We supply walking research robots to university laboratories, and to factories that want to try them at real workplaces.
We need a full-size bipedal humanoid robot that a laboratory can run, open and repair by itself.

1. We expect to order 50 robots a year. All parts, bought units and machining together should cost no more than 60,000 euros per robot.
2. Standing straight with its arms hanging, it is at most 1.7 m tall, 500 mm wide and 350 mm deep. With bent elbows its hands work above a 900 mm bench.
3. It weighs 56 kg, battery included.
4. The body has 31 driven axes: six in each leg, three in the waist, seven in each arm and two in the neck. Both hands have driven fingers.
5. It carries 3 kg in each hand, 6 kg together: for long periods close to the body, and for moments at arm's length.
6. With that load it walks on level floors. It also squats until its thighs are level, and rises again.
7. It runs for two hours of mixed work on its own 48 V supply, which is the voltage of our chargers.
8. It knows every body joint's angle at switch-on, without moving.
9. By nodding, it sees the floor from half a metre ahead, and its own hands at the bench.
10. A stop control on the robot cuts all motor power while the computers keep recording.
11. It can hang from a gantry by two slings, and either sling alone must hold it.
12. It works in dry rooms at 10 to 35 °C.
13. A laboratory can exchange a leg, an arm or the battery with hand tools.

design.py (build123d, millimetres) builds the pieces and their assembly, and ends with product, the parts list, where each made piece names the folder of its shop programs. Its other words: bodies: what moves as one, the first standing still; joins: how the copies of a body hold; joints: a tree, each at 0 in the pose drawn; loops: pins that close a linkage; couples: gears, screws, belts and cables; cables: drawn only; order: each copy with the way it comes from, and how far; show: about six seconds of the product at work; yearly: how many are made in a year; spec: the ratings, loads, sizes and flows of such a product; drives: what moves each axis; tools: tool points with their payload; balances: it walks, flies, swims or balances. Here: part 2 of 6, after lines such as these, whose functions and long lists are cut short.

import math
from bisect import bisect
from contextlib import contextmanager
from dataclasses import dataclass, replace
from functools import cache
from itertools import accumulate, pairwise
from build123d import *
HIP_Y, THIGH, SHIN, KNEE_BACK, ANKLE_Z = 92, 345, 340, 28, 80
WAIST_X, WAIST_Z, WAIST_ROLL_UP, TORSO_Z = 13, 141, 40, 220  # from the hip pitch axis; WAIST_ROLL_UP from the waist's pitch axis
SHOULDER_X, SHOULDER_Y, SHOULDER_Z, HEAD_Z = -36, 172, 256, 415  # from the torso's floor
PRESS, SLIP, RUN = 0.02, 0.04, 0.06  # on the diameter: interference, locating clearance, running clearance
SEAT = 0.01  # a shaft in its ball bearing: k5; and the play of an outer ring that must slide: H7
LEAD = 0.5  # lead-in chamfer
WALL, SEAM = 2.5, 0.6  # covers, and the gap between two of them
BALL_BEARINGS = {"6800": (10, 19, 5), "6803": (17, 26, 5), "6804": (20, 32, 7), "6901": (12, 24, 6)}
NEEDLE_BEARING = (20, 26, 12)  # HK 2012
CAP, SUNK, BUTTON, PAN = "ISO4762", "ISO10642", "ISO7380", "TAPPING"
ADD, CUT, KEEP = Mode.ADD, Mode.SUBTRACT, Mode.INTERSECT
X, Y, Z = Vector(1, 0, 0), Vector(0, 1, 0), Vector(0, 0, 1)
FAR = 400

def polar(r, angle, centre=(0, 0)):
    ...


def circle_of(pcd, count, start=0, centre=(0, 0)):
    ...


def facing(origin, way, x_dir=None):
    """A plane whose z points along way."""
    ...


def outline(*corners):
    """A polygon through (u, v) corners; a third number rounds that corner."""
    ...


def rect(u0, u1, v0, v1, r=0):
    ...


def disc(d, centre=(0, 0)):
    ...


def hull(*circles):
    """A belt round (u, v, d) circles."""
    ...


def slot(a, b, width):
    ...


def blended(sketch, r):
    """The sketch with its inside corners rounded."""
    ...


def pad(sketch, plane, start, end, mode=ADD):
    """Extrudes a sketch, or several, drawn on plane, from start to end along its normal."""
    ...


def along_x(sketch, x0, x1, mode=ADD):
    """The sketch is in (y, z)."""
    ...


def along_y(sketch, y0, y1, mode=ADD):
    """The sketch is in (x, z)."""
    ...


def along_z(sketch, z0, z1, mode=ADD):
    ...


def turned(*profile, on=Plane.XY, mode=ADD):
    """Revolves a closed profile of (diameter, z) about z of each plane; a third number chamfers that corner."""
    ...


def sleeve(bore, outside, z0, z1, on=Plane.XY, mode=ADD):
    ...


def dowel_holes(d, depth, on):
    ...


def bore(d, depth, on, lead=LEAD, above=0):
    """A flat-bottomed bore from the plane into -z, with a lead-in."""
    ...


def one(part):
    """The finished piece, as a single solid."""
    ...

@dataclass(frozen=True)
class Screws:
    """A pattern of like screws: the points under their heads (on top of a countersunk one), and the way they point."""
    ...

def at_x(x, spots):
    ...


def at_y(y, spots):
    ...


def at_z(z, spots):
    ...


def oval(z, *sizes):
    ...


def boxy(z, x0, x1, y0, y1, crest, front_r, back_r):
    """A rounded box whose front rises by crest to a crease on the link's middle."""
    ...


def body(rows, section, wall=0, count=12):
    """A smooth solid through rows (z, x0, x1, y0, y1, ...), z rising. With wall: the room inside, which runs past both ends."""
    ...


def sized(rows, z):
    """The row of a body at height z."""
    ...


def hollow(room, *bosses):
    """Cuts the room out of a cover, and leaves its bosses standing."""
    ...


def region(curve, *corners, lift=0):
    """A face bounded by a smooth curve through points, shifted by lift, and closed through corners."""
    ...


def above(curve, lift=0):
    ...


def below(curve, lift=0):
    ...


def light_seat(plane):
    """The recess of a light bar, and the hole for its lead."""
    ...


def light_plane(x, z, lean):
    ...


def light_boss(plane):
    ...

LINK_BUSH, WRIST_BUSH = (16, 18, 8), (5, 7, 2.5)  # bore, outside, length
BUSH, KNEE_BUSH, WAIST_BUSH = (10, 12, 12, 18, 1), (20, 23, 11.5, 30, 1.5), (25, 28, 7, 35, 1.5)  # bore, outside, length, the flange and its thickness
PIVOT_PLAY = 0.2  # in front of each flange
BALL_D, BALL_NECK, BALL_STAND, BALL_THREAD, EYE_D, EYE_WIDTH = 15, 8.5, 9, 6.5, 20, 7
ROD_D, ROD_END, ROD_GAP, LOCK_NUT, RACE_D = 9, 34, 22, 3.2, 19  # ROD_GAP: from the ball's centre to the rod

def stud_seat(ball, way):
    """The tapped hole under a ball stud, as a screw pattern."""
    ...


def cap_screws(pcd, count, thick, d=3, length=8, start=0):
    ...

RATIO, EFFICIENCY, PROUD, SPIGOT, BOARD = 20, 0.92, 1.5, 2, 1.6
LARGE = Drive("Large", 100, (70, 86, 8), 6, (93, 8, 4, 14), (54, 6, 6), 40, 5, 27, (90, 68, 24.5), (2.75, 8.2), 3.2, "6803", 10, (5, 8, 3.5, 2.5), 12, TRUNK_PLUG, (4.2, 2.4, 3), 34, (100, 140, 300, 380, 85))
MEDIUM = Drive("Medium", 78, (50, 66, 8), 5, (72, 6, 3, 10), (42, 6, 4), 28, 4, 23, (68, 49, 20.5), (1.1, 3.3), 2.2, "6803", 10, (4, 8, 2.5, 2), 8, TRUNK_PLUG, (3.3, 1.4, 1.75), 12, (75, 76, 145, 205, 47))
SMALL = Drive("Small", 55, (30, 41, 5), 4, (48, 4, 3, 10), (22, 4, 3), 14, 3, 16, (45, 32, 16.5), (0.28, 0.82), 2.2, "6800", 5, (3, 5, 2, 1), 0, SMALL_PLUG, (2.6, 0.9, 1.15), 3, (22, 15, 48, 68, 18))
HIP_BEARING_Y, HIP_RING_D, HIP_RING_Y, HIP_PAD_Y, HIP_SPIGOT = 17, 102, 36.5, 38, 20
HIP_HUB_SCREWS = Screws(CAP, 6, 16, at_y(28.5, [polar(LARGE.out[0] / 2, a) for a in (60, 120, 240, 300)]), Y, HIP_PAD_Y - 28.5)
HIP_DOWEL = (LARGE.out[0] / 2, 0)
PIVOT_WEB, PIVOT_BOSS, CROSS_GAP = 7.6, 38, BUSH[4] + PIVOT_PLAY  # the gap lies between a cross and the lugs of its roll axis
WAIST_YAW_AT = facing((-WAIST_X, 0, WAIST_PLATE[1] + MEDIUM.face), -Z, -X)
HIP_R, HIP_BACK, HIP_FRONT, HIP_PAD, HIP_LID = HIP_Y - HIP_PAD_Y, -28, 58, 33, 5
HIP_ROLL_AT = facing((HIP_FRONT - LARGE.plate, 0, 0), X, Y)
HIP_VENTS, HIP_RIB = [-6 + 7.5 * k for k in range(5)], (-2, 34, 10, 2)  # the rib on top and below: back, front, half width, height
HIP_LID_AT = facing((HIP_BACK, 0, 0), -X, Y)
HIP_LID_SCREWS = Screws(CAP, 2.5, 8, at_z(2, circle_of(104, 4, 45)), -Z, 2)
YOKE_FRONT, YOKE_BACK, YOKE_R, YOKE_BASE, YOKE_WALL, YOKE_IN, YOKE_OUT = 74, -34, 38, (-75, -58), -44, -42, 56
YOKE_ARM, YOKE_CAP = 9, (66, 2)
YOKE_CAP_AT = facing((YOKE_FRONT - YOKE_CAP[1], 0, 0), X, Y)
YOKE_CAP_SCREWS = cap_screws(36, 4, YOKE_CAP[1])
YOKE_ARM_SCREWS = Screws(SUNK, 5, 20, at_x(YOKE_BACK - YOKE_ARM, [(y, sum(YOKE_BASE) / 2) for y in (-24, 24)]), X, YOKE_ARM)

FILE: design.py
# A thrust bearing round the hip yaw drive's output shares the leg's tilting moment with the drive's own bearing
HIP_THRUST, HIP_BACKING = (55, 78, 5), 3  # bore, outside, height; the ring under it
YOKE_DISC = (82, 1, 6.5)  # the yoke's face for it: diameter, thickness, height of the rim that keeps dirt out
HIP_YAW_AT = Plane((0, 0, YOKE_BASE[0] - YOKE_DISC[1] - HIP_THRUST[2] - HIP_BACKING - MEDIUM.plate))
HIP_ROLL_GRIP, HIP_YAW_GRIP = 6.5, 15


def make_hip_housing():
    cone, (back, front, half, rise) = 10, HIP_RIB
    with BuildPart() as housing:
        turned((0, HIP_BACK), (2 * HIP_R, HIP_BACK), (2 * HIP_R, HIP_FRONT - cone), (2 * HIP_R - 4, HIP_FRONT), (0, HIP_FRONT), on=Plane.YZ)
        along_x(blended(disc(2 * HIP_R) + outline((-HIP_R, -HIP_PAD, 3), (-38, -HIP_PAD - 5), (-38, HIP_PAD + 5), (-HIP_R, HIP_PAD, 3)), 8.5), HIP_BACK, HIP_PAD + 3)
        along_x(blended(disc(2 * HIP_R) + rect(-half, half, -HIP_R - rise, HIP_R + rise, 1), 8.5), back, front)
        bore(LARGE.d + 0.2, HIP_ROLL_AT.origin.X - HIP_BACK, HIP_LID_AT)
        LARGE.mounting(HIP_ROLL_AT)
        along_x([disc(7, polar(HIP_R + 0.8, a)) for a in (0, 45, 90, 270, 315)], HIP_FRONT - 20, HIP_FRONT, CUT)
        along_x([disc(3.5, p) for p in circle_of(LARGE.mount[0], 2, 90)], HIP_ROLL_AT.origin.X, HIP_FRONT, CUT)  # to push the drive out
        along_y([slot((x, -20), (x, 20), 3.2) for x in HIP_VENTS], 40, HIP_R, CUT)
        HIP_LID_SCREWS.on(HIP_LID_AT).threads()
        replace(HIP_HUB_SCREWS, points=[(x, y - HIP_Y, z) for x, y, z in HIP_HUB_SCREWS.points]).threads(through=14)
        bore(HIP_SPIGOT + SLIP, 6, facing((0, -HIP_R, 0), -Y))
        along_y(disc(LARGE.pin + SLIP, HIP_DOWEL), -HIP_R, -40, CUT)
        along_x([rect(-8, 8, side * 45, side * 60, 3.5) for side in (1, -1)], HIP_BACK - 1, HIP_BACK + 11, CUT)  # cable notches
    return one(housing.part)


def make_hip_lid():
    journal, _, width = BALL_BEARINGS["6804"]
    start = HIP_BACK - YOKE_BACK + 0.5
    with BuildPart() as lid:
        turned(
            (13, 2, 1), (LARGE.d - 6, 2), (LARGE.d - 6, -2), (LARGE.d + 0.1, -2, LEAD), (LARGE.d + 0.1, 0), (2 * HIP_R, 0), (2 * HIP_R, HIP_LID, 2), (journal + 3.4, HIP_LID), (journal + 3.4, start),
            (journal + SEAT, start), (journal + SEAT, start + width, LEAD), (13, start + width, 1),
        )
        HIP_LID_SCREWS.holes()
        along_z([slot(p[:2], (1.1 * p[0], 1.1 * p[1]), 5.2) for p in HIP_LID_SCREWS.points], 2, HIP_LID, CUT)
    return one(lid.part)


def yoke_arch():
    return hull((0, 0, 2 * YOKE_R), (YOKE_IN + 1, YOKE_BASE[0] - 1, 2), (YOKE_OUT + 1, YOKE_BASE[0] - 1, 2), (YOKE_OUT - 10, YOKE_WALL - 4, 20))


def make_hip_yoke():
    arm, (bottom, floor), face = HIP_FRONT + 1, YOKE_BASE, HIP_YAW_AT.origin.Z + MEDIUM.face
    with BuildPart() as yoke:
        along_x(yoke_arch(), YOKE_BACK, YOKE_FRONT)
        along_y(outline((YOKE_BACK, bottom), (YOKE_FRONT, bottom), (YOKE_FRONT, YOKE_R), (arm, YOKE_R), (arm, YOKE_WALL, 14), (YOKE_BACK, YOKE_WALL)), -FAR, FAR, KEEP)
        along_z(outline((YOKE_BACK, -32), (arm - 4, -32, 6.5), (arm - 4, YOKE_IN - 1), (YOKE_FRONT, YOKE_IN - 1), (YOKE_FRONT, YOKE_OUT, 15), (YOKE_BACK, YOKE_OUT)), -FAR, FAR, KEEP)
        along_z(rect(2 * YOKE_BACK, arm, -FAR, YOKE_OUT - 7, 10.5), floor, FAR, CUT)
        along_z(disc(YOKE_DISC[0]), bottom - YOKE_DISC[1], bottom)
        sleeve(HIP_THRUST[1] + 0.6, YOKE_DISC[0], bottom - YOKE_DISC[2], bottom)
        along_z(disc(MEDIUM.shoulder), face, bottom)
        along_z([disc(54), rect(-10, 48, -27, 38, 10.5)], face + HIP_YAW_GRIP, floor, CUT)
        MEDIUM.coupling(HIP_YAW_AT, HIP_YAW_GRIP)
        bore(YOKE_CAP[0] + 0.4, YOKE_CAP[1], facing((YOKE_FRONT, 0, 0), X), 0)
        LARGE.coupling(HIP_ROLL_AT, HIP_ROLL_GRIP, 10, CAP)
        YOKE_CAP_SCREWS.on(YOKE_CAP_AT).threads(through=12)
        YOKE_ARM_SCREWS.threads()
    return one(yoke.part)


def make_yoke_arm():
    _, outside, width = BALL_BEARINGS["6804"]
    with BuildPart() as arm:
        along_x(yoke_arch() & rect(-32, FAR, YOKE_BASE[0], FAR), YOKE_BACK - YOKE_ARM, YOKE_BACK)
        bore(outside - PRESS, width + 0.5, facing((YOKE_BACK, 0, 0), X))
        along_x([disc(outside - 3), slot((-8, -42), (24, -42), 18)], -FAR, FAR, CUT)
        YOKE_ARM_SCREWS.holes()
    return one(arm.part)


# ---------------------------------------------------------------- Thigh (same origin)
# z, back, front, inner side, outer side, crest, front and rear corner radius
THIGH_ROWS = ((-341, -47, 63, -47.5, 47.5, 2, 15, 10), (-275, -55, 68, -53, 53, 2.5, 16, 14), (-240, -60, 71, -57, 56, 3, 17, 16), (-195, -60, 74, -60, 58, 3, 18, 16), (-130, -57, 77, -62, 57, 3, 18, 18), (-83, -55, 77, -62, 55, 3, 18, 18))
THIGH_HEAD, THIGH_WEB, CHEEK, CHEEK_R = (-97, -82), 13, (36, 44), 23
KNEE_AT, KNEE_MOTOR = (-KNEE_BACK, -THIGH), (3, -200)
KNEE_MOTOR_AT = facing((KNEE_MOTOR[0], THIGH_WEB, KNEE_MOTOR[1]), Y, X)
KNEE_CRANK, KNEE_CRANK_ANGLE, KNEE_CRANK_THICK, KNEE_LINK, LINK_PIN = 50, 52, 7, LINK_BUSH[2], (13, LINK_BUSH[0], 20)  # pin: shank, journal, head
KNEE_LINK_Y, LINK_PLAY = THIGH_WEB + LARGE.face + KNEE_CRANK_THICK, 0.35
CRANK_JOURNAL = (12, LINK_BUSH[0], KNEE_LINK + 2 * LINK_PLAY)  # on the crank pin: bore, outside, length
KEEPER = (LINK_PIN[2], 3)  # the discs that are screwed to the pins' free ends
KEEPER_SCREW = Screws(SUNK, 4, 10, [(0, 0, KEEPER[1])], -Z, KEEPER[1])
CHEEK_ARM = (39.5, 49)  # the cheek reaches up over the crank, and carries its outer bearing
CRANK_BEARING_Y = CHEEK_ARM[1] - NEEDLE_BEARING[2]
KNEE_BOSS = (32, CHEEK[1] - KNEE_BUSH[2] + KNEE_BUSH[4])  # inside each cheek, for the bush: diameter, face
KNEE_HUB = (26, CHEEK[1] - KNEE_BUSH[2] - PIVOT_PLAY)  # the shin's, between the flanges: diameter, half length
KNEE_CAP, KNEE_PIN_BORE, KNEE_LEVER_Y, CHEEK_DOWEL = (45, 4), 15, 8, (-33, -273)
KNEE_CAPS_AT = [facing((KNEE_AT[0], side * CHEEK[1], KNEE_AT[1]), Y * side, X) for side in (1, -1)]
KNEE_CAP_SCREWS = cap_screws(36, 3, KNEE_CAP[1], 2.5, 8)
THIGH_HEAD_SCREWS = Screws(CAP, 4, 20, at_z(THIGH_HEAD[1] - 4.5, [(x, y) for x, row in ((-45.3, (-30, -10, 10)), (47, (-34, -12, 10))) for y in row]), -Z, THIGH_HEAD[1] - 4.5 - THIGH_HEAD[0])
CHEEK_SCREWS = Screws(CAP, 5, 30, at_y(CHEEK[1] - 5.5, [(-37, -254), (-20, -262), (-34, -291)]), -Y, CHEEK[1] - 5.5 - THIGH_WEB - LARGE.plate)
THIGH_TOP_Z, THIGH_HEAD_PLAN = -91, (-50, 70, -57, 50)
# The leg's trunk is plugged in on top of the thigh, further out than the yoke sweeps, so that a leg comes off whole
LEG_SOCKET_AT, LEG_SOCKET = Plane((-37, -46, THIGH_HEAD[1]), polar(1, -40)), (14, 6, 12, 21, 1.5)  # width, thickness, depth, between its screws, flange
LEG_SOCKET_SCREWS = Screws(CAP, 2, 6, at_z(LEG_SOCKET[4], circle_of(LEG_SOCKET[3], 2)), -Z, LEG_SOCKET[4])
THIGH_OUTER_SCREWS = Screws(BUTTON, 3, 8, [(x, THIGH_HEAD_PLAN[3] + 2.5, THIGH_TOP_Z) for x in (-26, 14, 39)], -Y, 2.5)
THIGH_INNER_SCREWS = Screws(BUTTON, 3, 8, [(x, THIGH_HEAD_PLAN[2] - 2.5, THIGH_TOP_Z) for x in (-26, 14, 39)], Y, 2.5)
THIGH_FRONT_SCREWS = Screws(BUTTON, 3, 8, [(THIGH_HEAD_PLAN[1] + 2.5, y, THIGH_TOP_Z) for y in (-24, 16)], -X, 2.5)
THIGH_REAR_SCREWS = Screws(BUTTON, 3, 8, [(-53.5, y, -128) for y in (-25, 0)], X, 3.5)
THIGH_SEAM, THIGH_REAR_SEAM = ((42, -342), (55, -82)), -38
THIGH_CORNER_SCREWS = Screws(PAN, 2.9, 13, [(56, -54, -150), (50, -47, -274), (48, -43, -316)], -X, 4)
THIGH_LIGHT = light_plane(76.9, -118, 0.5)


def leg_socket_plan(gap=0):
    width, thick, *_ = LEG_SOCKET
    return slot(((thick - width) / 2, 0), ((width - thick) / 2, 0), thick + 2 * gap)


def make_leg_socket():
    _, thick, depth, pitch, flange = LEG_SOCKET
    with BuildPart() as socket:
        along_z(leg_socket_plan(), -depth, 0)
        along_z(hull((-pitch / 2, 0, 4.6), (-3, 0, thick + 1.5)) + hull((pitch / 2, 0, 4.6), (3, 0, thick + 1.5)) + rect(-3, 3, -thick / 2 - 0.75, thick / 2 + 0.75), 0, flange)
        along_z(leg_socket_plan(-0.8), flange - 6, flange, CUT)
        LEG_SOCKET_SCREWS.holes()
    return one(socket.part)


def make_thigh_head():
    low, high = THIGH_HEAD
    with BuildPart() as head:
        along_z(rect(*THIGH_HEAD_PLAN, 14), low, high)
        bore(HIP_THRUST[1] + 0.3, high - HIP_YAW_AT.origin.Z - MEDIUM.plate, Plane.XY.offset(high))
        bore(MEDIUM.d + 0.3, HIP_YAW_AT.origin.Z - low, facing((0, 0, low), -Z))
        MEDIUM.mounting(HIP_YAW_AT, 4, thrust=True)
        along_z(rect(38, 57, 19, 37, 5), low, high - 3, CUT)
        pad(leg_socket_plan(0.3), LEG_SOCKET_AT, low - high, 0, CUT)
        LEG_SOCKET_SCREWS.on(LEG_SOCKET_AT).threads()
        THIGH_HEAD_SCREWS.holes(5)
        for screws in (THIGH_OUTER_SCREWS, THIGH_INNER_SCREWS, THIGH_FRONT_SCREWS):
            screws.threads()
    return one(head.part)


def knee_seat(side):
    along_y(disc(KNEE_BOSS[0], KNEE_AT), side * KNEE_BOSS[1], side * CHEEK[0])
    bore(KNEE_BUSH[1], CHEEK[1] - KNEE_BOSS[1], facing(*at_y(side * KNEE_BOSS[1], [KNEE_AT]), -Y * side))
    KNEE_CAP_SCREWS.on(KNEE_CAPS_AT[side < 0]).threads(through=CHEEK[1] - CHEEK[0])


def make_thigh_frame():
    top, face = THIGH_HEAD[0], THIGH_WEB + LARGE.plate
    well = HIP_YAW_AT.origin.Z - MEDIUM.length - 0.6
    with BuildPart() as frame:
        along_y(outline((-50, top), (-50, -140), (-53.5, -170, 20), (-53.5, -225, 30), (-43, -262, 20), (-43, -298, 7), (-24, -298, 7), (-8, -266, 14), (28, -264, 10), (59, -229, 30), (59, -150, 30), (53, -128), (53, top)), -CHEEK[0], face)
        along_y(hull((*KNEE_AT, 2 * CHEEK_R), (16, -258, 20), (-33, -254, 20)) + rect(-33, 26, -258, -225) + rect(-50, 53, -143, top) + disc(LARGE.d + 10, KNEE_MOTOR), -CHEEK[1], -CHEEK[0])
        along_y([rect(-40.5, 40.5, well, 0), *(slot((x, well - 1), (x, 0), 13) for x in (-34, 34))], -FAR, FAR, CUT)
        along_y([disc(LARGE.d + 0.6, KNEE_MOTOR), rect(-22, 34, -173, -138)], -FAR, THIGH_WEB, CUT)
        along_x(rect(-CHEEK[0], 1, -310, -255, 8.5), -37, FAR, CUT)
        along_x(rect(-28, 5, -230, -168, 8.5), -FAR, FAR, CUT)
        LARGE.mounting(KNEE_MOTOR_AT)
        knee_seat(-1)
        bore(8 - PRESS, 10.5, facing((CHEEK_DOWEL[0], face, CHEEK_DOWEL[1]), Y), 0.3)
        for screws in (THIGH_HEAD_SCREWS, CHEEK_SCREWS):
            screws.threads()
        THIGH_REAR_SCREWS.threads(through=10)
    return one(frame.part)


def make_knee_cheek():
    rear, front, boss = (-36, -254, 16), (-20, -262, 14), (*KNEE_MOTOR, NEEDLE_BEARING[1] + 12)
    with BuildPart() as cheek:
        along_y(hull((*KNEE_AT, 2 * CHEEK_R), front, rear), *CHEEK)
        along_y(hull((-34, -291, 14), front, (-36.5, -254, 14)), THIGH_WEB + LARGE.plate, CHEEK[0])
        along_y(hull(rear, front, boss), *CHEEK_ARM)
        along_y(disc(boss[2], KNEE_MOTOR), CRANK_BEARING_Y, CHEEK_ARM[0])
        knee_seat(1)
        bore(NEEDLE_BEARING[1] - PRESS, NEEDLE_BEARING[2], facing(*at_y(CRANK_BEARING_Y, [KNEE_MOTOR]), -Y), 0.3)
        bore(8 + SLIP, 10.5, facing((CHEEK_DOWEL[0], THIGH_WEB + LARGE.plate, CHEEK_DOWEL[1]), -Y), 0.3)
        CHEEK_SCREWS.holes(12)
    return one(cheek.part)


def make_knee_crank(stock=0):
    """The crank pin and the journal for the outer bearing are one with it; stock is left on the journal for grinding."""
    s, top = LARGE, LARGE.face + KNEE_CRANK_THICK
    pin_end = Plane((KNEE_CRANK, 0, top + CRANK_JOURNAL[2]))
    with BuildPart() as crank:
        along_z(hull((0, 0, 72), (KNEE_CRANK, 0, 26)), s.face, top)
        along_z(disc(NEEDLE_BEARING[0] + 4), top, CRANK_BEARING_Y - THIGH_WEB - 0.5)
        along_z(disc(NEEDLE_BEARING[0] + stock), top, CHEEK_ARM[1] - THIGH_WEB)
        along_z(disc(CRANK_JOURNAL[0], (KNEE_CRANK, 0)), top, pin_end.origin.Z)
        s.coupling(Plane.XY, KNEE_CRANK_THICK, way=0)
        KEEPER_SCREW.on(pin_end).threads()
    return one(crank.part)


def make_knee_link():
    """Bowed, to pass the knee pin at full bend. x runs from the shin's lever up to the crank, y forward."""
    length, bow, width, eye = math.dist(KNEE_AT, KNEE_MOTOR), 5, 16, 27
    with BuildPart() as link:
        along_z([slot((0, 0), (44, bow), width), slot((44, bow), (length, 0), width), disc(eye), disc(eye, (length, 0))], -KNEE_LINK / 2, KNEE_LINK / 2)
        bore(LINK_BUSH[1], KNEE_LINK, [Plane((x, 0, KNEE_LINK / 2)) for x in (0, length)], 0.3)
    return one(link.part)


def make_lever_pin(stock=0):
    """Pressed into the shin's lever, and drawn onto its shoulder by a keeper at the inner end."""
    (shank, journal, head), end, top = LINK_PIN, KNEE_LEVER_Y - KNEE_LINK_Y + 0.2, KNEE_LINK + 2 * LINK_PLAY
    seat, journal = shank + 2 * PRESS + stock, journal + stock
    with BuildPart() as pin:
        turned((0, end), (seat, end, LEAD + stock / 2), (seat, 0), (journal, 0), (journal, top), (head, top), (head, top + 1.6, 0.3), (0, top + 1.6))
        KEEPER_SCREW.on(facing((0, 0, end - 0.2), -Z)).threads()
    return one(pin.part)


def make_knee_pin(stock=0):
    d, half, lead = KNEE_BUSH[0] + stock, CHEEK[1], LEAD + stock / 2
    with BuildPart() as pin:
        turned((KNEE_PIN_BORE, -half, 0.3), (d, -half, lead), (d, half, lead), (KNEE_PIN_BORE, half, 0.3))
    return one(pin.part)


def make_knee_cap():
    """It covers the bush and the end of the knee pin, which turns clear of it."""
    recess = KNEE_BUSH[1] + 2
    with BuildPart() as cap:
        turned((0, 0.6), (recess, 0.6), (recess, 0), (KNEE_CAP[0], 0), (*KNEE_CAP, 1), (0, KNEE_CAP[1]))
        KNEE_CAP_SCREWS.holes()
    return one(cap.part)


@cache
def thigh_shell():
    bosses = [b for screws in (THIGH_OUTER_SCREWS, THIGH_INNER_SCREWS, THIGH_FRONT_SCREWS, THIGH_REAR_SCREWS) for b in screws.bosses(10, -6, screws.grip)]
    with BuildPart() as shell:
        add(body(THIGH_ROWS, boxy))
        hollow(body(THIGH_ROWS, boxy, WALL), *bosses, *THIGH_CORNER_SCREWS.bosses(11, -20, 16), light_boss(THIGH_LIGHT))
        along_y([disc(KNEE_CAP[0] + 2.5, KNEE_AT), rect(-FAR, KNEE_AT[0] - 15, -FAR, -322)], -FAR, FAR, CUT)
    return shell.part


def thigh_panel(gap):
    """The inner panel's outline, grown by gap."""
    (x0, z0), (x1, z1) = THIGH_SEAM
    return outline((THIGH_REAR_SEAM, z0), (x0 + gap, z0), (x1 + gap, z1), (THIGH_REAR_SEAM, z1))


def make_thigh_cover():
    with BuildPart() as cover:
        add(thigh_shell())
        along_y(rect(-FAR, THIGH_REAR_SEAM + SEAM, -FAR, 0), -FAR, FAR, CUT)
        along_y(thigh_panel(0.05), -FAR, 0, CUT)
        THIGH_OUTER_SCREWS.holes(6)
        THIGH_FRONT_SCREWS.holes(8)
        THIGH_CORNER_SCREWS.holes(30, 2)
        light_seat(THIGH_LIGHT)
    return one(cover.part)


def make_thigh_inner_cover():
    with BuildPart() as cover:
        add(thigh_shell())
        along_y(thigh_panel(0) - rect(-FAR, THIGH_REAR_SEAM + SEAM, -FAR, 0), -FAR, 0, KEEP)
        THIGH_INNER_SCREWS.holes(6)
        replace(THIGH_CORNER_SCREWS, grip=0).threads()
    return one(cover.part)


def make_thigh_rear_cover():
    with BuildPart() as cover:
        add(thigh_shell())
        along_y(rect(-FAR, THIGH_REAR_SEAM, -321, 0), -FAR, FAR, KEEP)
        along_x(rect(-44.5, 44.5, -FAR, -252, 14), -FAR, 0, CUT)  # room for the calf
        THIGH_REAR_SCREWS.holes(8)
    return one(cover.part)

# ---------------------------------------------------------------- Shin (origin on the knee axis)
SHIN_ROWS = ((-362, -20, 64, -35.6, 35.6, 1, 4, 3), (-300, -20, 67, -35.8, 35.8, 1, 4, 3), (-235, -20, 70, -40, 40, 1, 5, 3), (-155, -20, 77, -47, 47, 1.5, 12, 3), (-80, -20, 86, -48, 48, 1.5, 15, 3), (0, -20, 95, -48, 48, 1.5, 15, 3))
SHIN_BACK_EDGE = ((21, -17), (11, -52), (6, -105), (8, -180), (14, -240), (16, -290), (10, -330))
TRIM_Z, TRIM_TOP, SHIN_ARCH = -17, -1, (52, -260)
ANKLE_AT, PRONG, PRONG_R = (KNEE_BACK, -SHIN), (27, 33), 18
UPPER_ANKLE_MOTOR, LOWER_ANKLE_MOTOR, ANKLE_RING_R = (2, -84), (8, -195), 44
ANKLE_MOTORS_AT = [facing((UPPER_ANKLE_MOTOR[0], 21, UPPER_ANKLE_MOTOR[1]), Y, -X), facing((LOWER_ANKLE_MOTOR[0], -23, LOWER_ANKLE_MOTOR[1]), -Y, -X)]
SHIN_SIDES = (-28, 26)
ANKLE_CRANK, ANKLE_CRANK_THICK, HEEL_Y = 38, 7, 38
ROD_HEAD, ROD_HEAD_FACES, ROD_PLATE = (24, 42, 50), (-4.5, 5.5), 25  # the short rod's upper end: width, to its shoulders, to its foot; its faces; the end of its cover plate
ROD_PLATE_SCREWS = Screws(SUNK, 2.5, 8, at_z(ROD_HEAD_FACES[1], [(x, y) for x in (12.5, 21) for y in (-7.5, 7.5)]), -Z, ROD_HEAD_FACES[1] - EYE_WIDTH / 2)
ROD_STUD, ROD_NECK = 30, 8  # the set screw between head and rod, and what shows of it
ROD_START = (ROD_GAP, ROD_HEAD[2] + ROD_NECK)  # from the upper ball to the long and the short rod
KNEE_LEVER = polar(KNEE_CRANK, KNEE_CRANK_ANGLE)
TRUNNION_CAP = (32, 5)
TRUNNION_SCREWS = cap_screws(24, 4, TRUNNION_CAP[1], 3, 10)
TRUNNIONS_AT = [facing((ANKLE_AT[0], side * PRONG[1], ANKLE_AT[1]), Y * side, X) for side in (1, -1)]
SHIN_TOP_SPOTS, SHIN_LOW_SPOTS, SHIN_TIP_SPOT = [(33, -25), (54, -25)], [(42, -244), (56, -244)], [(26, -312)]
SHIN_COVER_SCREWS = [Screws(BUTTON, 3, length, at_y(side * y, spots), -Y * side, y - abs(face)) for side, near in ((1, SHIN_SIDES[1]), (-1, SHIN_SIDES[0])) for spots, y, face, length in ((SHIN_TOP_SPOTS, 45, near, 25), (SHIN_LOW_SPOTS, 36.5, PRONG[1], 10))]
SHIN_TIP_SCREWS = [Screws(SUNK, 3, 8, at_y(side * 35.4, SHIN_TIP_SPOT), -Y * side, 35.4 - PRONG[1]) for side in (1, -1)]
TRIM_SCREWS = Screws(CAP, 3, 12, [(56, y, TRIM_Z + 5) for y in (-16, 16)], -Z, 5)
CALF_SCREWS = Screws(CAP, 3, 10, [(-2, y, -140) for y in (-14, 12)], X, 4)
SHIN_LIGHT = light_plane(70, -234, 3.5)
SHIN_FOOT, FORK_DOWELS = (19, 62, -250), [(28, y) for y in (-25, 25)]  # back, front and height of the face that the ankle fork is screwed to
FORK_SCREWS = Screws(CAP, 5, 16, at_z(SHIN_FOOT[2] - 5, [(x, y) for x in (28, 45) for y in (-12, 12)]), Z, 5)


def make_shin_frame():
    (inner, outer), (back, front, foot) = SHIN_SIDES, SHIN_FOOT
    bridge = -236
    spine = blended(outline((-14, -10), (4, -46), (2, -120), (2, -160), (back, bridge), (front, bridge), (66, -60), (66, TRIM_Z, 4), (22, TRIM_Z, 6), (14, 0)) + disc(40), 5.2)
    with BuildPart() as frame:
        along_y(spine, inner, outer)
        along_y(blended(spine + disc(2 * ANKLE_RING_R, UPPER_ANKLE_MOTOR), 5.2), ANKLE_MOTORS_AT[0].origin.Y, outer)
        along_y(hull((0, 0, 38), (*KNEE_LEVER, 24)), KNEE_LEVER_Y, outer)
        along_y(disc(20, KNEE_LEVER), outer, KNEE_LINK_Y)
        along_y(disc(KNEE_HUB[0]), -KNEE_HUB[1], KNEE_HUB[1])
        along_y(rect(back, front, foot, bridge), -PRONG[1], PRONG[1])
        for (x, z), plane in zip((UPPER_ANKLE_MOTOR, LOWER_ANKLE_MOTOR), ANKLE_MOTORS_AT):
            face, side = plane.origin.Y, plane.z_dir.Y
            along_y(disc(2 * ANKLE_RING_R, (x, z)), face, face + side * MEDIUM.plate)
            along_y(disc(MEDIUM.d + 0.8, (x, z)), -side * FAR, face, CUT)
            MEDIUM.mounting(plane)
        for top, bottom, floor in ((-35, -162, 45), (-130, bridge - 4, 51)):
            along_x(rect(inner + 4.5, outer - 4.5, bottom, top, 8.5), floor, FAR, CUT)
        along_y(hull((33, -126, 13), (35, -152, 13), (21, -139, 18)), inner, outer, CUT)  # also the cable way
        bore(KNEE_BUSH[0] - PRESS, FAR, facing((0, KNEE_HUB[1], 0), Y), 0.3)
        bore(LINK_PIN[0], KNEE_LINK_Y - KNEE_LEVER_Y, facing((KNEE_LEVER[0], KNEE_LINK_Y, KNEE_LEVER[1]), Y))
        dowel_holes(4 + SLIP, 8, [facing(p, -Z) for p in at_z(foot, FORK_DOWELS)])
        for screws in (*SHIN_COVER_SCREWS, TRIM_SCREWS, CALF_SCREWS, FORK_SCREWS):
            screws.threads()
    return one(frame.part)


def make_ankle_fork():
    (back, front, top), (x, z) = SHIN_FOOT, ANKLE_AT
    with BuildPart() as fork:
        along_y(outline((back, top), (back + 1, -300), (x - 14, z + 8), (x + 16, z - 5), (57, -300, 40), (front, -262, 40), (front, top)) + disc(2 * PRONG_R, ANKLE_AT), -PRONG[1], PRONG[1])
        along_x(rect(-PRONG[0], PRONG[0], -FAR, SHIN_ARCH[1] + 2, 22), -FAR, FAR, CUT)
        along_y(disc(15 + SLIP, ANKLE_AT), -FAR, FAR, CUT)
        dowel_holes(4 - PRESS, 8, [facing(p, Z) for p in at_z(top, FORK_DOWELS)])
        FORK_SCREWS.holes(10)
        for screws in [TRUNNION_SCREWS.on(plane) for plane in TRUNNIONS_AT] + SHIN_TIP_SCREWS:
            screws.threads(through=PRONG[1] - PRONG[0])
    return one(fork.part)


def make_trunnion():
    shoulder = PRONG[0] - 0.6 - PRONG[1]
    journal, _, width = BALL_BEARINGS["6901"]
    with BuildPart() as trunnion:
        turned((0, shoulder - width), (journal + SEAT, shoulder - width, LEAD), (journal + SEAT, shoulder), (15, shoulder, 0.2), (15, 0), (TRUNNION_CAP[0], 0), (*TRUNNION_CAP, 1), (0, TRUNNION_CAP[1]))
        TRUNNION_SCREWS.holes()
    return one(trunnion.part)


def ankle_ball(k):
    """The ball on the outer (0) or inner (1) ankle crank, standing straight."""
    return ANKLE_MOTORS_AT[k].from_local_coords((ANKLE_CRANK, 0, MEDIUM.face + ANKLE_CRANK_THICK + BALL_STAND))


def rod_centres(k):
    return round((ankle_ball(k) - Vector(ANKLE_AT[0] - ANKLE_CRANK, HEEL_Y * (1 - 2 * k), ANKLE_AT[1])).length)


def make_push_rod(k):
    length, thread = rod_centres(k) - ROD_GAP - ROD_START[k], ROD_END - ROD_GAP
    with BuildPart() as rod:
        turned((0, 0), (ROD_D, 0, LEAD), (ROD_D, length, LEAD), (0, length))
        Screws(CAP, 6, thread, [(0, 0, 0)], Z, 0).threads()
        Screws(CAP, 6, thread, [(0, 0, length)], -Z, 0).threads()
    return one(rod.part)


def make_rod_head():
    """The ball lies at the origin, the rod runs along x, and the cover plate holds the race on its shoulder."""
    (width, shoulders, foot), (low, high) = ROD_HEAD, ROD_HEAD_FACES
    half, seat = width / 2, Plane.XY.offset(EYE_WIDTH / 2)
    with BuildPart() as head:
        along_z(outline((0, -half), (shoulders, -half, 2), (foot, -5), (foot, 5), (shoulders, half, 2), (0, half)) + disc(width), low, high)
        along_z(rect(-FAR, ROD_PLATE + 0.1, -FAR, FAR), seat.origin.Z, high, CUT)
        bore(RACE_D - 2 * PRESS, EYE_WIDTH, seat, 0.3)
        along_z(disc(RACE_D - 2), low, high, CUT)
        ROD_PLATE_SCREWS.threads(through=seat.origin.Z - low)
        Screws(CAP, 6, (ROD_STUD - ROD_NECK) / 2, [(foot, 0, 0)], -X, 0).threads()
    return one(head.part)


def make_rod_plate():
    half = ROD_HEAD[0] / 2
    with BuildPart() as plate:
        along_z(rect(0, ROD_PLATE, -half, half) + disc(2 * half) - disc(RACE_D - 2), EYE_WIDTH / 2, ROD_HEAD_FACES[1])
        ROD_PLATE_SCREWS.holes()
    return one(plate.part)


def make_shin_cover():
    x, z = ANKLE_AT
    side_view = region(SHIN_BACK_EDGE, (x, z), (x + 15, z - 12), (59, -312), (70, -277), (FAR, -277), (FAR, TRIM_Z)) + disc(2 * PRONG_R + 3, ANKLE_AT)
    with BuildPart() as cover:
        add(body(SHIN_ROWS, boxy))
        hollow(body(SHIN_ROWS, boxy, WALL), *[b for screws in SHIN_COVER_SCREWS for b in screws.bosses(9.5, -7, screws.grip)], light_boss(SHIN_LIGHT))
        along_y(side_view - disc(TRUNNION_CAP[0] + 0.6, ANKLE_AT), -FAR, FAR, KEEP)
        along_x(rect(-SHIN_ARCH[0] / 2, SHIN_ARCH[0] / 2, -FAR, SHIN_ARCH[1], 20), 0, FAR, CUT)
        for screws in SHIN_COVER_SCREWS:
            screws.holes(6, 1)
        for screws in SHIN_TIP_SCREWS:
            screws.holes(3, 1)
        light_seat(SHIN_LIGHT)
    return one(cover.part)


def make_shin_trim():
    with BuildPart() as trim:
        add(body(SHIN_ROWS, boxy))
        along_y(outline((22, TRIM_Z + 0.05), (FAR, TRIM_Z + 0.05), (FAR, TRIM_TOP), (26, TRIM_TOP)), -FAR, FAR, KEEP)
        along_z(rect(0, 84, -31, 36.5, 6), TRIM_Z + 5, 0, CUT)
        along_z(rect(0, 48, -37.5, 37.5, 6), TRIM_Z, 0, CUT)
        along_y(disc(2 * CHEEK_R + 3), -FAR, FAR, CUT)
        along_z(rect(80, FAR, -25, 25), TRIM_Z + 6, 0, CUT)
        along_y(outline((84, TRIM_Z + 5), (90, TRIM_Z + 5), (91.5, TRIM_TOP - 1), (84, TRIM_TOP - 1)), -25.5, 25.5)
        TRIM_SCREWS.holes()
    return one(trim.part)


def make_calf_cover():
    back, front, inner, outer = -52.5, 5, -43, 51.5
    with BuildPart() as cover:
        along_z(outline((front, inner), (front, outer), (back, outer, 9), (back, inner, 30)), -172, -44)
        along_z(outline((front + 1, inner + WALL), (front + 1, outer - WALL), (back + WALL, outer - WALL, 6.5), (back + WALL, inner + WALL, 27.5)), -FAR, 0, CUT)
        along_y(outline((front, -47), (back - 1, -96), (back - 1, -138), (-22, -146, 30), (front, -168)), -FAR, FAR, KEEP)
        along_x([disc(9, p[1:]) for p in CALF_SCREWS.points], back + 1, 2)
        CALF_SCREWS.holes(FAR / 4)
    return one(cover.part)


# ---------------------------------------------------------------- Foot (origin where the ankle axes meet)
SOLE, FOOT_PLATE, INSTEP = 8, 5, -32
FOOT_PLAN = (-56, -37), (24, -42, 100), (147, -39), (147, 39), (24, 42, 100), (-56, 37)
# x, half width at the foot, at the shoulder and on top, height of the shoulder and of the top
FOOT_ROWS = ((-57, 37, 24, 20, -35, INSTEP), (27, 42, 24, 17, -36, INSTEP), (62, 41.2, 31, 20, -51, -44), (133, 39.6, 38, 30, -67, -61), (148, 39, 38, 33, -69, -66))
REAR_LUG, FRONT_LUG, LUG_HALF, HEEL_BAR = (-47, -24), (17, 29), 13, 12
FOOT_RIB, FOOT_RIB_STEPS = (13.5, 17.5), ((-30, 105, 6), (-5, 70, 12))  # sides; from, to and height
FOOT_TOP = SOLE + FOOT_PLATE - ANKLE_Z
FOOT_SCREWS = Screws(SUNK, 5, 16, at_z(SOLE - ANKLE_Z, [(x, y) for x in (-37, 20) for y in (-6.5, 6.5)]), Z, FOOT_PLATE)
TOE_SCREWS = Screws(BUTTON, 3, 8, [(118, y, FOOT_TOP + 3) for y in (-29, 29)], -Z, 3)
HEEL_SCREWS = Screws(BUTTON, 3, 8, [(REAR_LUG[0] - 3, y, -54) for y in (-7, 7)], X, 3)
HEEL_SEAM = (-48, SOLE - ANKLE_Z), (-41, INSTEP + 1)


def foot_plan(inset=0):
    plan = outline(*[c if len(c) > 2 else (*c, 12) for c in FOOT_PLAN])
    return offset(plan, -inset, mode=Mode.PRIVATE) if inset else plan


def make_ankle_cross():
    half, (_, outside, width) = PRONG[0] - 0.6, BALL_BEARINGS["6901"]
    back, front = REAR_LUG[1] + CROSS_GAP, FRONT_LUG[0] - CROSS_GAP
    with BuildPart() as cross:
        along_y(disc(30), -half, half)
        along_y(blended(disc(30) + rect(back, front, -10, 10), 3.2), -11, 11)
        ends = [facing((0, side * half, 0), Y * side) for side in (1, -1)]
        bore(outside - PRESS, width, ends)
        bore(outside - 3, width + 8, ends, 0)
        bore(BUSH[1], FAR, facing((front, 0, 0), X))
    return one(cross.part)


def make_ankle_block():
    with BuildPart() as block:
        along_x(rect(-LUG_HALF, LUG_HALF, FOOT_TOP, 0) + disc(2 * LUG_HALF), REAR_LUG[0], FRONT_LUG[1])
        along_y(rect(REAR_LUG[1], FRONT_LUG[0], INSTEP - 1, FAR, 4.5), -FAR, FAR, CUT)
        along_y([disc(HEEL_BAR, (-ANKLE_CRANK, 0)), rect(-27, 10, -60, -41, 6)], -FAR, FAR, CUT)
        bore(BUSH[0] - PRESS, FRONT_LUG[1] - REAR_LUG[1] + 7, facing((FRONT_LUG[1], 0, 0), X))
        FOOT_SCREWS.threads()
        HEEL_SCREWS.threads()
    return one(block.part)


def make_heel_bar():
    half = HEEL_Y - BALL_STAND
    with BuildPart() as bar:
        turned((0, -half), (HEEL_BAR + 2 * PRESS, -half, LEAD), (HEEL_BAR + 2 * PRESS, half, LEAD), (0, half))
        for side in (1, -1):
            stud_seat(Z * side * HEEL_Y, -Z * side).threads()
    return one(bar.part)


def make_foot_plate():
    with BuildPart() as plate:
        along_z((foot_plan(5) & rect(-FAR, 132, -FAR, FAR)) - rect(45, 110, -12, 12, 8), SOLE - ANKLE_Z, FOOT_TOP)
        for back, front, height in FOOT_RIB_STEPS:
            along_z([rect(back, front, side * FOOT_RIB[0], side * FOOT_RIB[1]) for side in (1, -1)], FOOT_TOP, FOOT_TOP + height)
        FOOT_SCREWS.holes()
        TOE_SCREWS.threads(through=FOOT_PLATE)
    return one(plate.part)


def make_sole():
    with BuildPart() as sole:
        along_z(foot_plan(), -ANKLE_Z, SOLE - ANKLE_Z)
    return one(sole.part)


def foot_body(wall):
    floor = SOLE - ANKLE_Z - (1 if wall else -0.2)
    sections = []
    for x, foot, shoulder, top, low, high in FOOT_ROWS[: 4 if wall else 5]:
        half = [(foot - wall, floor), (shoulder - wall, low - wall), (top - wall / 2, high - wall)]
        sections.append(Plane.YZ.offset(x) * outline(*half, *[(-y, z) for y, z in half[::-1]]).outer_wire())
    return Solid.make_loft(sections, ruled=True)


def make_foot_cover():
    (x0, z0), (x1, z1) = HEEL_SEAM
    seam = Solid.extrude(Plane.XZ.offset(-60) * outline((x0, z0), (x0 + SEAM, z0), (x1 + SEAM, z1), (x1, z1)), -Y * 120)
    with BuildPart() as cover:
        add(foot_body(0))
        along_y(outline((-56, -ANKLE_Z + SOLE), (FAR, -ANKLE_Z), (FAR, 0), (-44.5, 0)), -FAR, FAR, KEEP)
        along_z(foot_plan(0.3), -FAR, 0, KEEP)
        add(seam.cut(foot_body(SEAM)), mode=CUT)
        hollow(foot_body(WALL), *TOE_SCREWS.bosses(9, -8, TOE_SCREWS.grip), Solid.make_box(20, 100, 100, Plane((REAR_LUG[0] - 20, -50, -100))))
        along_z(foot_plan(4.7) & rect(-FAR, 132.3, -FAR, FAR), -FAR, FOOT_TOP, CUT)
        along_z(rect(REAR_LUG[0], FRONT_LUG[1] + 0.4, -LUG_HALF - 0.4, LUG_HALF + 0.4), FOOT_TOP, 0, CUT)
        TOE_SCREWS.holes(10)
        HEEL_SCREWS.holes(10)
    return one(cover.part)

# ---------------------------------------------------------------- Torso (origin on the waist yaw axis, inside the floor plate)
# z, back, front, sides, fullness in front and behind
TORSO_ROWS = ((-8, -80, 56, -98, 98, 4.2, 5), (66, -108, 64, -110, 110, 4.2, 5), (125, -123, 66, -115, 115, 4.2, 5), (185, -131, 67, -117, 117, 4.1, 5), (326, -134, 67, -117, 117, 4, 5))
TOP_EDGE = ((-145, 301), (-120, 308), (-90, 317), (-48, 320), (-9, 313), (25, 302), (50, 298), (80, 297))  # (x, z) of the seam under the deck
BAND_EDGE = ((-145, 168), (-95, 149), (-47, 116), (-10, 88), (20, 71), (45, 66), (80, 65))
CHEST_SEAM, SLOT_WIDTH, SLOT_PITCH, SLOT_LENGTH, SLOT_DROP = 25, 3, 8.3, 29, 13
FRAME_Y, FRAME_X, FRAME_TOP, FLOOR, SHELF, ROOF = (82, 88), (-97, 14), 302, (-8, 2), (56, 62), 296
SHEET = 3
TORSO_YAW_AT = facing((0, 0, WAIST_YAW_AT.origin.Z + WAIST_Z + WAIST_ROLL_UP - TORSO_Z), -Z, -X)
SHOULDER_MOTOR_AT = facing((SHOULDER_X, 111, SHOULDER_Z), Y, Z)
CUP_D, NECK_YAW_AT = 92, Plane((SHOULDER_X, 0, FRAME_TOP - SMALL.plate))
CUP_SCREWS = Screws(CAP, 3, 30, at_z(MEDIUM.plate - 3.5, circle_of(85.4, 6)), -Z, SHOULDER_MOTOR_AT.origin.Y + MEDIUM.plate - 3.5 - FRAME_Y[1])
FLOOR_SCREWS = Screws(BUTTON, 4, 16, at_y(FRAME_Y[1], [(x, sum(FLOOR) / 2) for x in (-42, -16, 10)]), -Y, FRAME_Y[1] - FRAME_Y[0])
FLOOR_DOWEL, FLOOR_DOWELS = (5, 12), [(x, sum(FLOOR) / 2) for x in (-52, 24)]  # they take the waist's torque into the side plates
SIDE_SPOTS = [(x, sum(SHELF) / 2) for x in (-78, -10)] + [(x, ROOF + 3) for x in (-91, 6)]
SIDE_SCREWS = Screws(BUTTON, 3, 14, at_y(FRAME_Y[1], SIDE_SPOTS), -Y, FRAME_Y[1] - FRAME_Y[0])
FRONT_SHEET_SCREWS = Screws(BUTTON, 3, 10, at_x(FRAME_X[1] + SHEET, [(sum(FRAME_Y) / 2, z) for z in (100, 240)]), -X, SHEET)
REAR_SHEET_SCREWS = Screws(BUTTON, 3, 10, at_x(FRAME_X[0] - SHEET, [(sum(FRAME_Y) / 2, z) for z in (175, 240)]), X, SHEET)
SIDE_COVER_SCREWS = Screws(CAP, 3, 25, at_y(108, [(7, 280), (-9, 159), (-86, 280)]), -Y, 108 - FRAME_Y[1])
BAND_SCREWS = Screws(CAP, 3, 16, at_y(99, [(-31, 45), (30, 61)]), -Y, 99 - FRAME_Y[1])
BAND_FRONT_SCREWS = Screws(BUTTON, 3, 8, at_y(91, [(24, 14)]), -Y, 91 - FRAME_Y[1])
ARMPIT_VENTS, BAND_LIP = [slot((x, 182), (x, 200), SLOT_WIDTH) for x in (SHOULDER_X + 9.5 * k for k in range(-2, 3))], (0, 1)  # lip: its top, how far it is set in
DECK_SCREWS = [Screws(CAP, 3, 25, at_y(107, [spot]), -Y, 107 - FRAME_Y[1]) for spot in ((-3, 296), (-72, 296))]
CHEST_SCREWS = Screws(PAN, 2.9, 13, [(CHEST_SEAM + 4, y, z) for y, z in ((106, 278), (106, 156), (101, 82))], -X, 4)
# The battery stands on the shelf and is screwed to the front bulkhead. With chest panel, bulkhead and fans off it is
# unplugged, lifted over the vent band's edge and drawn out forward
BATTERY, BATTERY_PLAY, BATTERY_LIFT = (FRAME_X[1] - 108, FRAME_X[1], SHELF[1], 208), 1, 5
BATTERY_SCREWS = Screws(BUTTON, 4, 12, at_x(FRAME_X[1] + SHEET, [(y, z) for y in (-70, 70) for z in (100, 196)]), -X, SHEET)
COMPUTER, GPU, FAN = (36, 117, 112, 138), (32, 100, 79, 240), (40, 15, 37, 23)  # depth, width, height, z; size, height, x, y
CONTACTOR, CONVERTER, IMU = (30, 44, 40, -40, 152), (16, 58, 40, 30, 152), (22, 22, 9, -50, 45)
PACK_Y, PACK_Z, PACK_BACK = 72, (12, 182), (-152, -142)
PACK_SCREWS = Screws(CAP, 3, 8, at_x(FRAME_X[0] - SHEET - 5, [(y, z) for y in (-62, 62) for z in (40, 122)]), X, 5)
POWER_BOARD, STANDOFF = (104, 80, 86), 7  # width, height, z
POWER_BOARD_SPOTS = [(y, POWER_BOARD[2] + z) for y in (-47, 47) for z in (-35, 35)]
TERMINALS = {"battery +": (-21, 116), "battery -": (-35, 116), "contactor in": (-7, 116), "contactor out": (7, 116), "stop": (-4, 99), "coil": (6, 99), "converter": (26, 119), "left arm": (42, 97), "right arm": (-42, 97), "neck": (42, 78), "bus": (-42, 76), "left leg": (28, 56), "right leg": (-28, 56), "waist": (0, 56)}  # (y, z) on the power board
# Each trunk: its slow fuse in A, the section of its feed and of its return in mm2, and its outside diameter with the CAN pair
TRUNKS = {"leg": (25, 2.5, 6), "arm": (15, 1.5, 4.8), "forearm": (15, 1, 3.6), "waist": (15, 1.5, 4.8), "neck": (5, 0.5, 3.2)}
TRUNK_PEAK = 1.6  # the drivers of a trunk together take no more than this times its fuse, for 2 s
STOP_AT = facing((PACK_BACK[1], 0, 160), -X, Z)
SWITCH_AT, CHARGE_AT = (facing((PACK_BACK[0], y, 34), -X, Z) for y in (24, -24))
# Each lifting eye stands in a boss of the roof, from which an 8 mm dowel takes its load into the side plate; a rib joins the bosses
LIFTING_EYE, EYE_BOLT = (-73, 70, 298), (36, 20, 20, 6, 13)  # its seat; DIN 580 M8: outside, bore, collar and its height, thread
EYE_BOSS, ROOF_RIB, ROOF_DOWEL, ROOF_DOWEL_AT = (-93, -66, 60, 282), (-80, -72), (8, 16), (-83, 290)  # boss: back, front, inner side, underside
COLLAR_AT = Plane((SHOULDER_X, 0, 352), Vector(1, 0, -0.14), Vector(0.14, 0, 1))
COLLAR_D, SLEEVE_D, DECK_SEAM, DECK_SKIRT = 100, 81.5, ((-44, 380), (-44, 350), (-62, 325), (-62, 280)), 289
HATCH, HATCH_PEG, HATCH_FLOOR, AIR_GAP = (-89, -47, 55, 98), (-54, 77), 306, 6


def both(screws):
    return replace(screws, points=[*screws.points, *screws.other_side().points])


def box_screws(unit, x, way, length=8):
    """Through a bulkhead into two corners of a bought box."""
    _, width, height, *centre = unit
    y, z = centre if len(centre) > 1 else (0, *centre)
    return Screws(SUNK, 3, length, at_x(x, [(y + k * (width / 2 - 6), z + k * (height / 2 - 6)) for k in (1, -1)]), way, SHEET)


FRONT_BOX_SCREWS = [box_screws(unit, FRAME_X[1], X) for unit in (COMPUTER, GPU)]
REAR_BOX_SCREWS = [box_screws(unit, FRAME_X[0], -X) for unit in (CONTACTOR, CONVERTER)]
FAN_SCREWS = Screws(BUTTON, 3, 20, at_z(SHELF[1] + FAN[1], [(FAN[2] + k * 16, FAN[3] + k * 16) for k in (1, -1)]), -Z, FAN[1])
IMU_SCREWS = Screws(CAP, 2.5, 14, at_z(FLOOR[1] + IMU[2], [(IMU[3] + k * 7.5, IMU[4] + k * 7.5) for k in (1, -1)]), -Z, IMU[2])
POWER_BOARD_SCREWS = Screws(BUTTON, 3, 12, at_x(FRAME_X[0] - SHEET - STANDOFF - BOARD, POWER_BOARD_SPOTS), X, BOARD + STANDOFF)


def floor_plan():
    side = FRAME_Y[0]
    return outline((-64, -side), (30, -side), (48, -50, 10), (48, 50, 10), (30, side), (-64, side))


def edge_threads(low, high):
    """The side plates' screws that meet a plate between two heights."""
    screws = replace(SIDE_SCREWS, points=[p for p in SIDE_SCREWS.points if low < p[2] < high])
    screws.threads()
    screws.other_side().threads()


def make_torso_floor():
    with BuildPart() as floor:
        along_z(floor_plan(), *FLOOR)
        bore(MEDIUM.d + 0.3, FLOOR[1] - TORSO_YAW_AT.origin.Z, Plane.XY.offset(FLOOR[1]))
        MEDIUM.mounting(TORSO_YAW_AT)
        along_z([rect(-20, 22, side * 46, side * 62, 5) for side in (1, -1)], FLOOR[0] + 3, FLOOR[1], CUT)
        FLOOR_SCREWS.threads()
        FLOOR_SCREWS.other_side().threads()
        dowel_holes(FLOOR_DOWEL[0] - PRESS, FLOOR_DOWEL[1] / 2 + 2, [facing(p, Y * side) for side in (1, -1) for p in at_y(side * FRAME_Y[0], FLOOR_DOWELS)])
        IMU_SCREWS.threads(through=FLOOR[1] - FLOOR[0])
    return one(floor.part)


def make_torso_shelf():
    side, size, _, x, y = FRAME_Y[0], *FAN
    with BuildPart() as shelf:
        along_z(outline((FRAME_X[0] + 11, -side), (FRAME_X[1], -side), (x + size / 2, -46, 5), (x + size / 2, 46, 5), (FRAME_X[1], side), (FRAME_X[0] + 11, side)), *SHELF)
        along_z([disc(size - 4, (x, k * y)) for k in (1, -1)] + [rect(-76, 8, -64, 64, 8)], *SHELF, CUT)
        edge_threads(*SHELF)
        both(FAN_SCREWS).threads(through=SHELF[1] - SHELF[0])
    return one(shelf.part)


def make_torso_roof():
    (x, y, seat), (back, front, inner, under) = LIFTING_EYE, EYE_BOSS
    with BuildPart() as roof:
        along_z(rect(*FRAME_X, -FRAME_Y[0], FRAME_Y[0]), ROOF, FRAME_TOP)
        bore(SMALL.d + 0.3, NECK_YAW_AT.origin.Z - ROOF, facing((SHOULDER_X, 0, ROOF), -Z))
        SMALL.mounting(NECK_YAW_AT)
        along_z(blended(rect(*ROOF_RIB, -inner - 1, inner + 1) + [rect(back, front, side * inner, side * FRAME_Y[0]) for side in (1, -1)], 4.2), under, ROOF)
        for side in (1, -1):
            along_z([rect(-48, 2, side * 36, side * 64, 8), disc(6, (HATCH_PEG[0], side * HATCH_PEG[1]))], ROOF, FRAME_TOP, CUT)
            along_z(slot((x, side * y), (x, side * FRAME_Y[1]), 24), seat, FRAME_TOP, CUT)
            along_z(disc(8, (x, side * y)), under, seat, CUT)
            dowel_holes(ROOF_DOWEL[0] - PRESS, ROOF_DOWEL[1] - FRAME_Y[1] + FRAME_Y[0] + 1, facing(*at_y(side * FRAME_Y[0], [ROOF_DOWEL_AT]), Y * side))
        edge_threads(ROOF, FRAME_TOP)
    return one(roof.part)


def make_torso_side():
    (back, front), thick = FRAME_X, FRAME_Y[1] - FRAME_Y[0]
    with BuildPart() as side:
        along_y(outline((-58, FLOOR[0]), (30, FLOOR[0]), (30, 22, 6), (front + 6, 38, 12), (36, 52, 4), (36, 67, 4), (front, 67, 4.5), (front, FRAME_TOP), (back, FRAME_TOP), (back, 95, 20), (-84, 52, 10)), *FRAME_Y)
        along_y([disc(MEDIUM.d + 0.6, (SHOULDER_X, SHOULDER_Z)), rect(-74, -18, 76, 196, 12), rect(-52, 12, 10, 35, 8)], *FRAME_Y, CUT)
        SIDE_SCREWS.holes()
        FLOOR_SCREWS.holes()
        bore(FLOOR_DOWEL[0] + PRESS, thick, [facing(p, -Y) for p in at_y(FRAME_Y[0], FLOOR_DOWELS)], 0.3)
        bore(ROOF_DOWEL[0] + PRESS, thick, facing(*at_y(FRAME_Y[0], [ROOF_DOWEL_AT]), -Y), 0.3)
        for screws in (CUP_SCREWS.on(SHOULDER_MOTOR_AT), SIDE_COVER_SCREWS, BAND_SCREWS, BAND_FRONT_SCREWS, *DECK_SCREWS):
            screws.threads(through=thick)
        FRONT_SHEET_SCREWS.threads()
        REAR_SHEET_SCREWS.threads()
    return one(side.part)


def make_shoulder_cup():
    floor = FRAME_Y[1] - SHOULDER_MOTOR_AT.origin.Y
    seat = MEDIUM.roller[1] + SLIP
    with BuildPart() as cup:
        turned((MEDIUM.d + 0.3, floor, LEAD), (CUP_D, floor), (CUP_D, MEDIUM.plate, LEAD), (seat - 4, MEDIUM.plate), (seat - 4, PROUD), (seat, PROUD), (seat, 0, LEAD), (MEDIUM.d + 0.3, 0))
        MEDIUM.mount_screws.holes()
        CUP_SCREWS.holes()
        along_z([slot(p[:2], (1.2 * p[0], 1.2 * p[1]), 6) for p in CUP_SCREWS.points], CUP_SCREWS.points[0][2], MEDIUM.plate, CUT)
    return one(cup.part)


def make_front_bulkhead():
    with BuildPart() as sheet:
        along_x(rect(-FRAME_Y[1] - 2, FRAME_Y[1] + 2, 80, 286, 5), FRAME_X[1], FRAME_X[1] + SHEET)
        along_x([rect(-38, 38, 100, 176, 8), rect(-32, 32, 214, 266, 8), *(rect(side * 62, side * 78, *z, 6) for side in (1, -1) for z in ((112, 184), (205, 228)))], 0, FAR, CUT)
        for screws in (both(FRONT_SHEET_SCREWS), BATTERY_SCREWS, *FRONT_BOX_SCREWS):
            screws.holes()
    return one(sheet.part)


def make_rear_bulkhead():
    wide, narrow = FRAME_Y[1] + 2, PACK_Y - 4
    edge = [(narrow, 30, 5), (narrow, 150, 6), (wide, 165, 5), (wide, 252, 5)]
    with BuildPart() as sheet:
        along_x(outline(*edge, *[(-y, z, r) for y, z, r in edge[::-1]]), FRAME_X[0] - SHEET, FRAME_X[0])
        along_x([rect(-70, 70, 186, 238, 10), rect(-34, 34, 36, 54, 6)], -FAR, 0, CUT)
        for screws in (both(REAR_SHEET_SCREWS), *REAR_BOX_SCREWS):
            screws.holes()
        for screws in (PACK_SCREWS, POWER_BOARD_SCREWS):
            screws.threads(through=SHEET)
    return one(sheet.part)


def make_power_board():
    width, height, z = POWER_BOARD
    with BuildPart() as board:
        along_z(rect(-width / 2, width / 2, -height / 2, height / 2, 3) - [disc(3.2, (y, at - z)) for y, at in POWER_BOARD_SPOTS], 0, BOARD)
    return one(board.part)


def make_battery():
    back, front, low, high = BATTERY
    with BuildPart() as battery:
        along_z(rect(back, front, BATTERY_PLAY - FRAME_Y[0], FRAME_Y[0] - BATTERY_PLAY, 4), low, high)
        along_z(rect(-FAR, FAR, -60, 60), low, low + 4, CUT)  # it slides in on two skids
        along_z(rect(front - 22, front - 4, -20, 20, 2), high, high + 10)  # the keyed plug: output, charge input and switch input
        BATTERY_SCREWS.threads()
    return one(battery.part)


def make_box(unit, screws, fins=0):
    """A bought unit on a bulkhead."""
    depth, width, height, *centre = unit
    y, z = centre if len(centre) > 1 else (0, *centre)
    face, way = screws.points[0][0] + screws.way.X * SHEET, screws.way.X
    with BuildPart() as box:
        along_x(rect(y - width / 2, y + width / 2, z - height / 2, z + height / 2, 3), face, face + way * depth)
        if fins:
            along_x([rect(at - 1.5, at + 1.5, -FAR, FAR) for at in range(-5 * fins, 5 * fins + 1, 5)], face + way * (depth - 10), face + way * depth, CUT)
        screws.threads()
    return one(box.part)


def make_fan():
    size, height, *_ = FAN
    with BuildPart() as fan:
        along_z(rect(-size / 2, size / 2, -size / 2, size / 2, 3) - (disc(size - 3) - disc(18) - [slot((0, 0), polar(size / 2 - 1, a), 3) for a in range(0, 360, 72)]), 0, height)
        along_z([disc(3.4, (x, y)) for x in (-16, 16) for y in (-16, 16)], 0, height, CUT)
    return one(fan.part)


def make_imu():
    length, width, height, x, y = IMU
    with BuildPart() as imu:
        along_z(rect(x - length / 2, x + length / 2, y - width / 2, y + width / 2, 2), FLOOR[1], FLOOR[1] + height)
        IMU_SCREWS.holes()
    return one(imu.part)


def make_lifting_eye():
    outside, inside, collar, height, thread = EYE_BOLT
    with BuildPart() as eye:
        with Locations(Plane.XZ.shift_origin((0, 0, outside / 2 + 0.1))):
            Torus((outside + inside) / 4, (outside - inside) / 4)
        turned((0, -thread), (8, -thread, 0.8), (8, 0), (collar, 0), (collar - 3, height), (0, height))
    return one(eye.part)


def make_stop_button():
    with BuildPart() as button:
        turned((0, -19), (14.6, -19), (14.6, -9), (16, -9), (16, 0), (22, 0), (22, 3), (12, 3), (12, 6), (28, 6), (28, 11, 2), (0, 13))
    return one(button.part)


def make_panel_fitting(socket):
    """A push button or a socket, nearly flush, for a 16 mm hole."""
    with BuildPart() as fitting:
        turned((0, -19), (14.6, -19), (14.6, -9), (16, -9), (16, 0), (19, 0), (19, 1.5, 0.5), (0, 1.5))
        sleeve(0 if socket else 12, 13, -7 if socket else 1, 2, mode=CUT)
    return one(fitting.part)


@cache
def torso_shell():
    bosses = [b for s in (SIDE_COVER_SCREWS, BAND_SCREWS, BAND_FRONT_SCREWS) for screws in (s, s.other_side()) for b in screws.bosses(10, -14, screws.grip)]
    with BuildPart() as shell:
        add(body(TORSO_ROWS, oval))
        hollow(body(TORSO_ROWS, oval, WALL), *bosses, *[Solid.make_box(40, 30, 10, Plane((x - 16, y - 15 + math.copysign(10, y), z - 5))) for x, y, z in both(CHEST_SCREWS).points], Solid.make_box(FAR, FAR, 3, Plane((-FAR / 2, -FAR / 2, FLOOR[0] - 1))))
        along_x(rect(2 - PACK_Y, PACK_Y - 2, PACK_Z[0] + 2, PACK_Z[1] - 2, 10), -FAR, -66, CUT)
    return shell.part


def make_chest_panel():
    with BuildPart() as panel:
        add(torso_shell())
        along_y(below(TOP_EDGE) & above(BAND_EDGE, SEAM) & rect(CHEST_SEAM + 0.05, FAR, 0, FAR), -FAR, FAR, KEEP)
        both(CHEST_SCREWS).holes(40)
    return one(panel.part)


def make_torso_side_cover():
    with BuildPart() as cover:
        add(torso_shell())
        along_y(below(TOP_EDGE) & above(BAND_EDGE, SEAM) & rect(-FAR, CHEST_SEAM, 0, FAR) - disc(CUP_D + 1.5, (SHOULDER_X, SHOULDER_Z)), SEAM / 2, FAR, KEEP)
        along_y(ARMPIT_VENTS, 0, FAR, CUT)
        SIDE_COVER_SCREWS.holes(14)
        CHEST_SCREWS.threads()
    return one(cover.part)


def band_slots():
    """Evenly spaced along the band, under its top edge."""
    ring = oval(0, *sized(TORSO_ROWS, 45)[1:]).edge()
    start = ring.param_at_point(ring.closest_points(Vertex(FAR, 0, 0))[0])
    for k in range(-25, 26):
        at = start + k * SLOT_PITCH / ring.length
        point, run = ring.position_at(at), ring.tangent_at(at)
        top = Edge.make_spline([Vector(p) for p in BAND_EDGE]).closest_points(Edge.make_line((point.X, 0), (point.X, FAR)))[0].Y - SLOT_DROP
        plane = Plane((point.X, point.Y, top - SLOT_LENGTH), Z, (run.Y, -run.X, 0))
        yield Solid.extrude(plane.offset(-9) * slot((SLOT_WIDTH / 2, 0), (SLOT_LENGTH - SLOT_WIDTH / 2, 0), SLOT_WIDTH), plane.z_dir * 20)


def make_vent_band():
    with BuildPart() as band:
        add(torso_shell())
        along_y(below(BAND_EDGE), -FAR, FAR, KEEP)
        along_z(offset(floor_plan(), 0.5, mode=Mode.PRIVATE) + rect(-85, 30.5, -FRAME_Y[1] - 2.8, FRAME_Y[1] + 2.8) - rect(-FAR, -64.5, -FAR, FAR), FLOOR[0] - 1, FLOOR[0] + 3, CUT)
        add(Solid.make_box(FAR, FAR, 20, Plane((-FAR / 2, -FAR / 2, BAND_LIP[0] - 20))).cut(body(TORSO_ROWS, oval, BAND_LIP[1])), mode=CUT)
        add([s for s in band_slots() if abs(s.center().X - BAND_SCREWS.points[0][0]) > 1.5 or s.center().Z > 65], mode=CUT)
        for screws in (BAND_SCREWS, BAND_FRONT_SCREWS):
            screws.holes(16)
            screws.other_side().holes(16)
    return one(band.part)
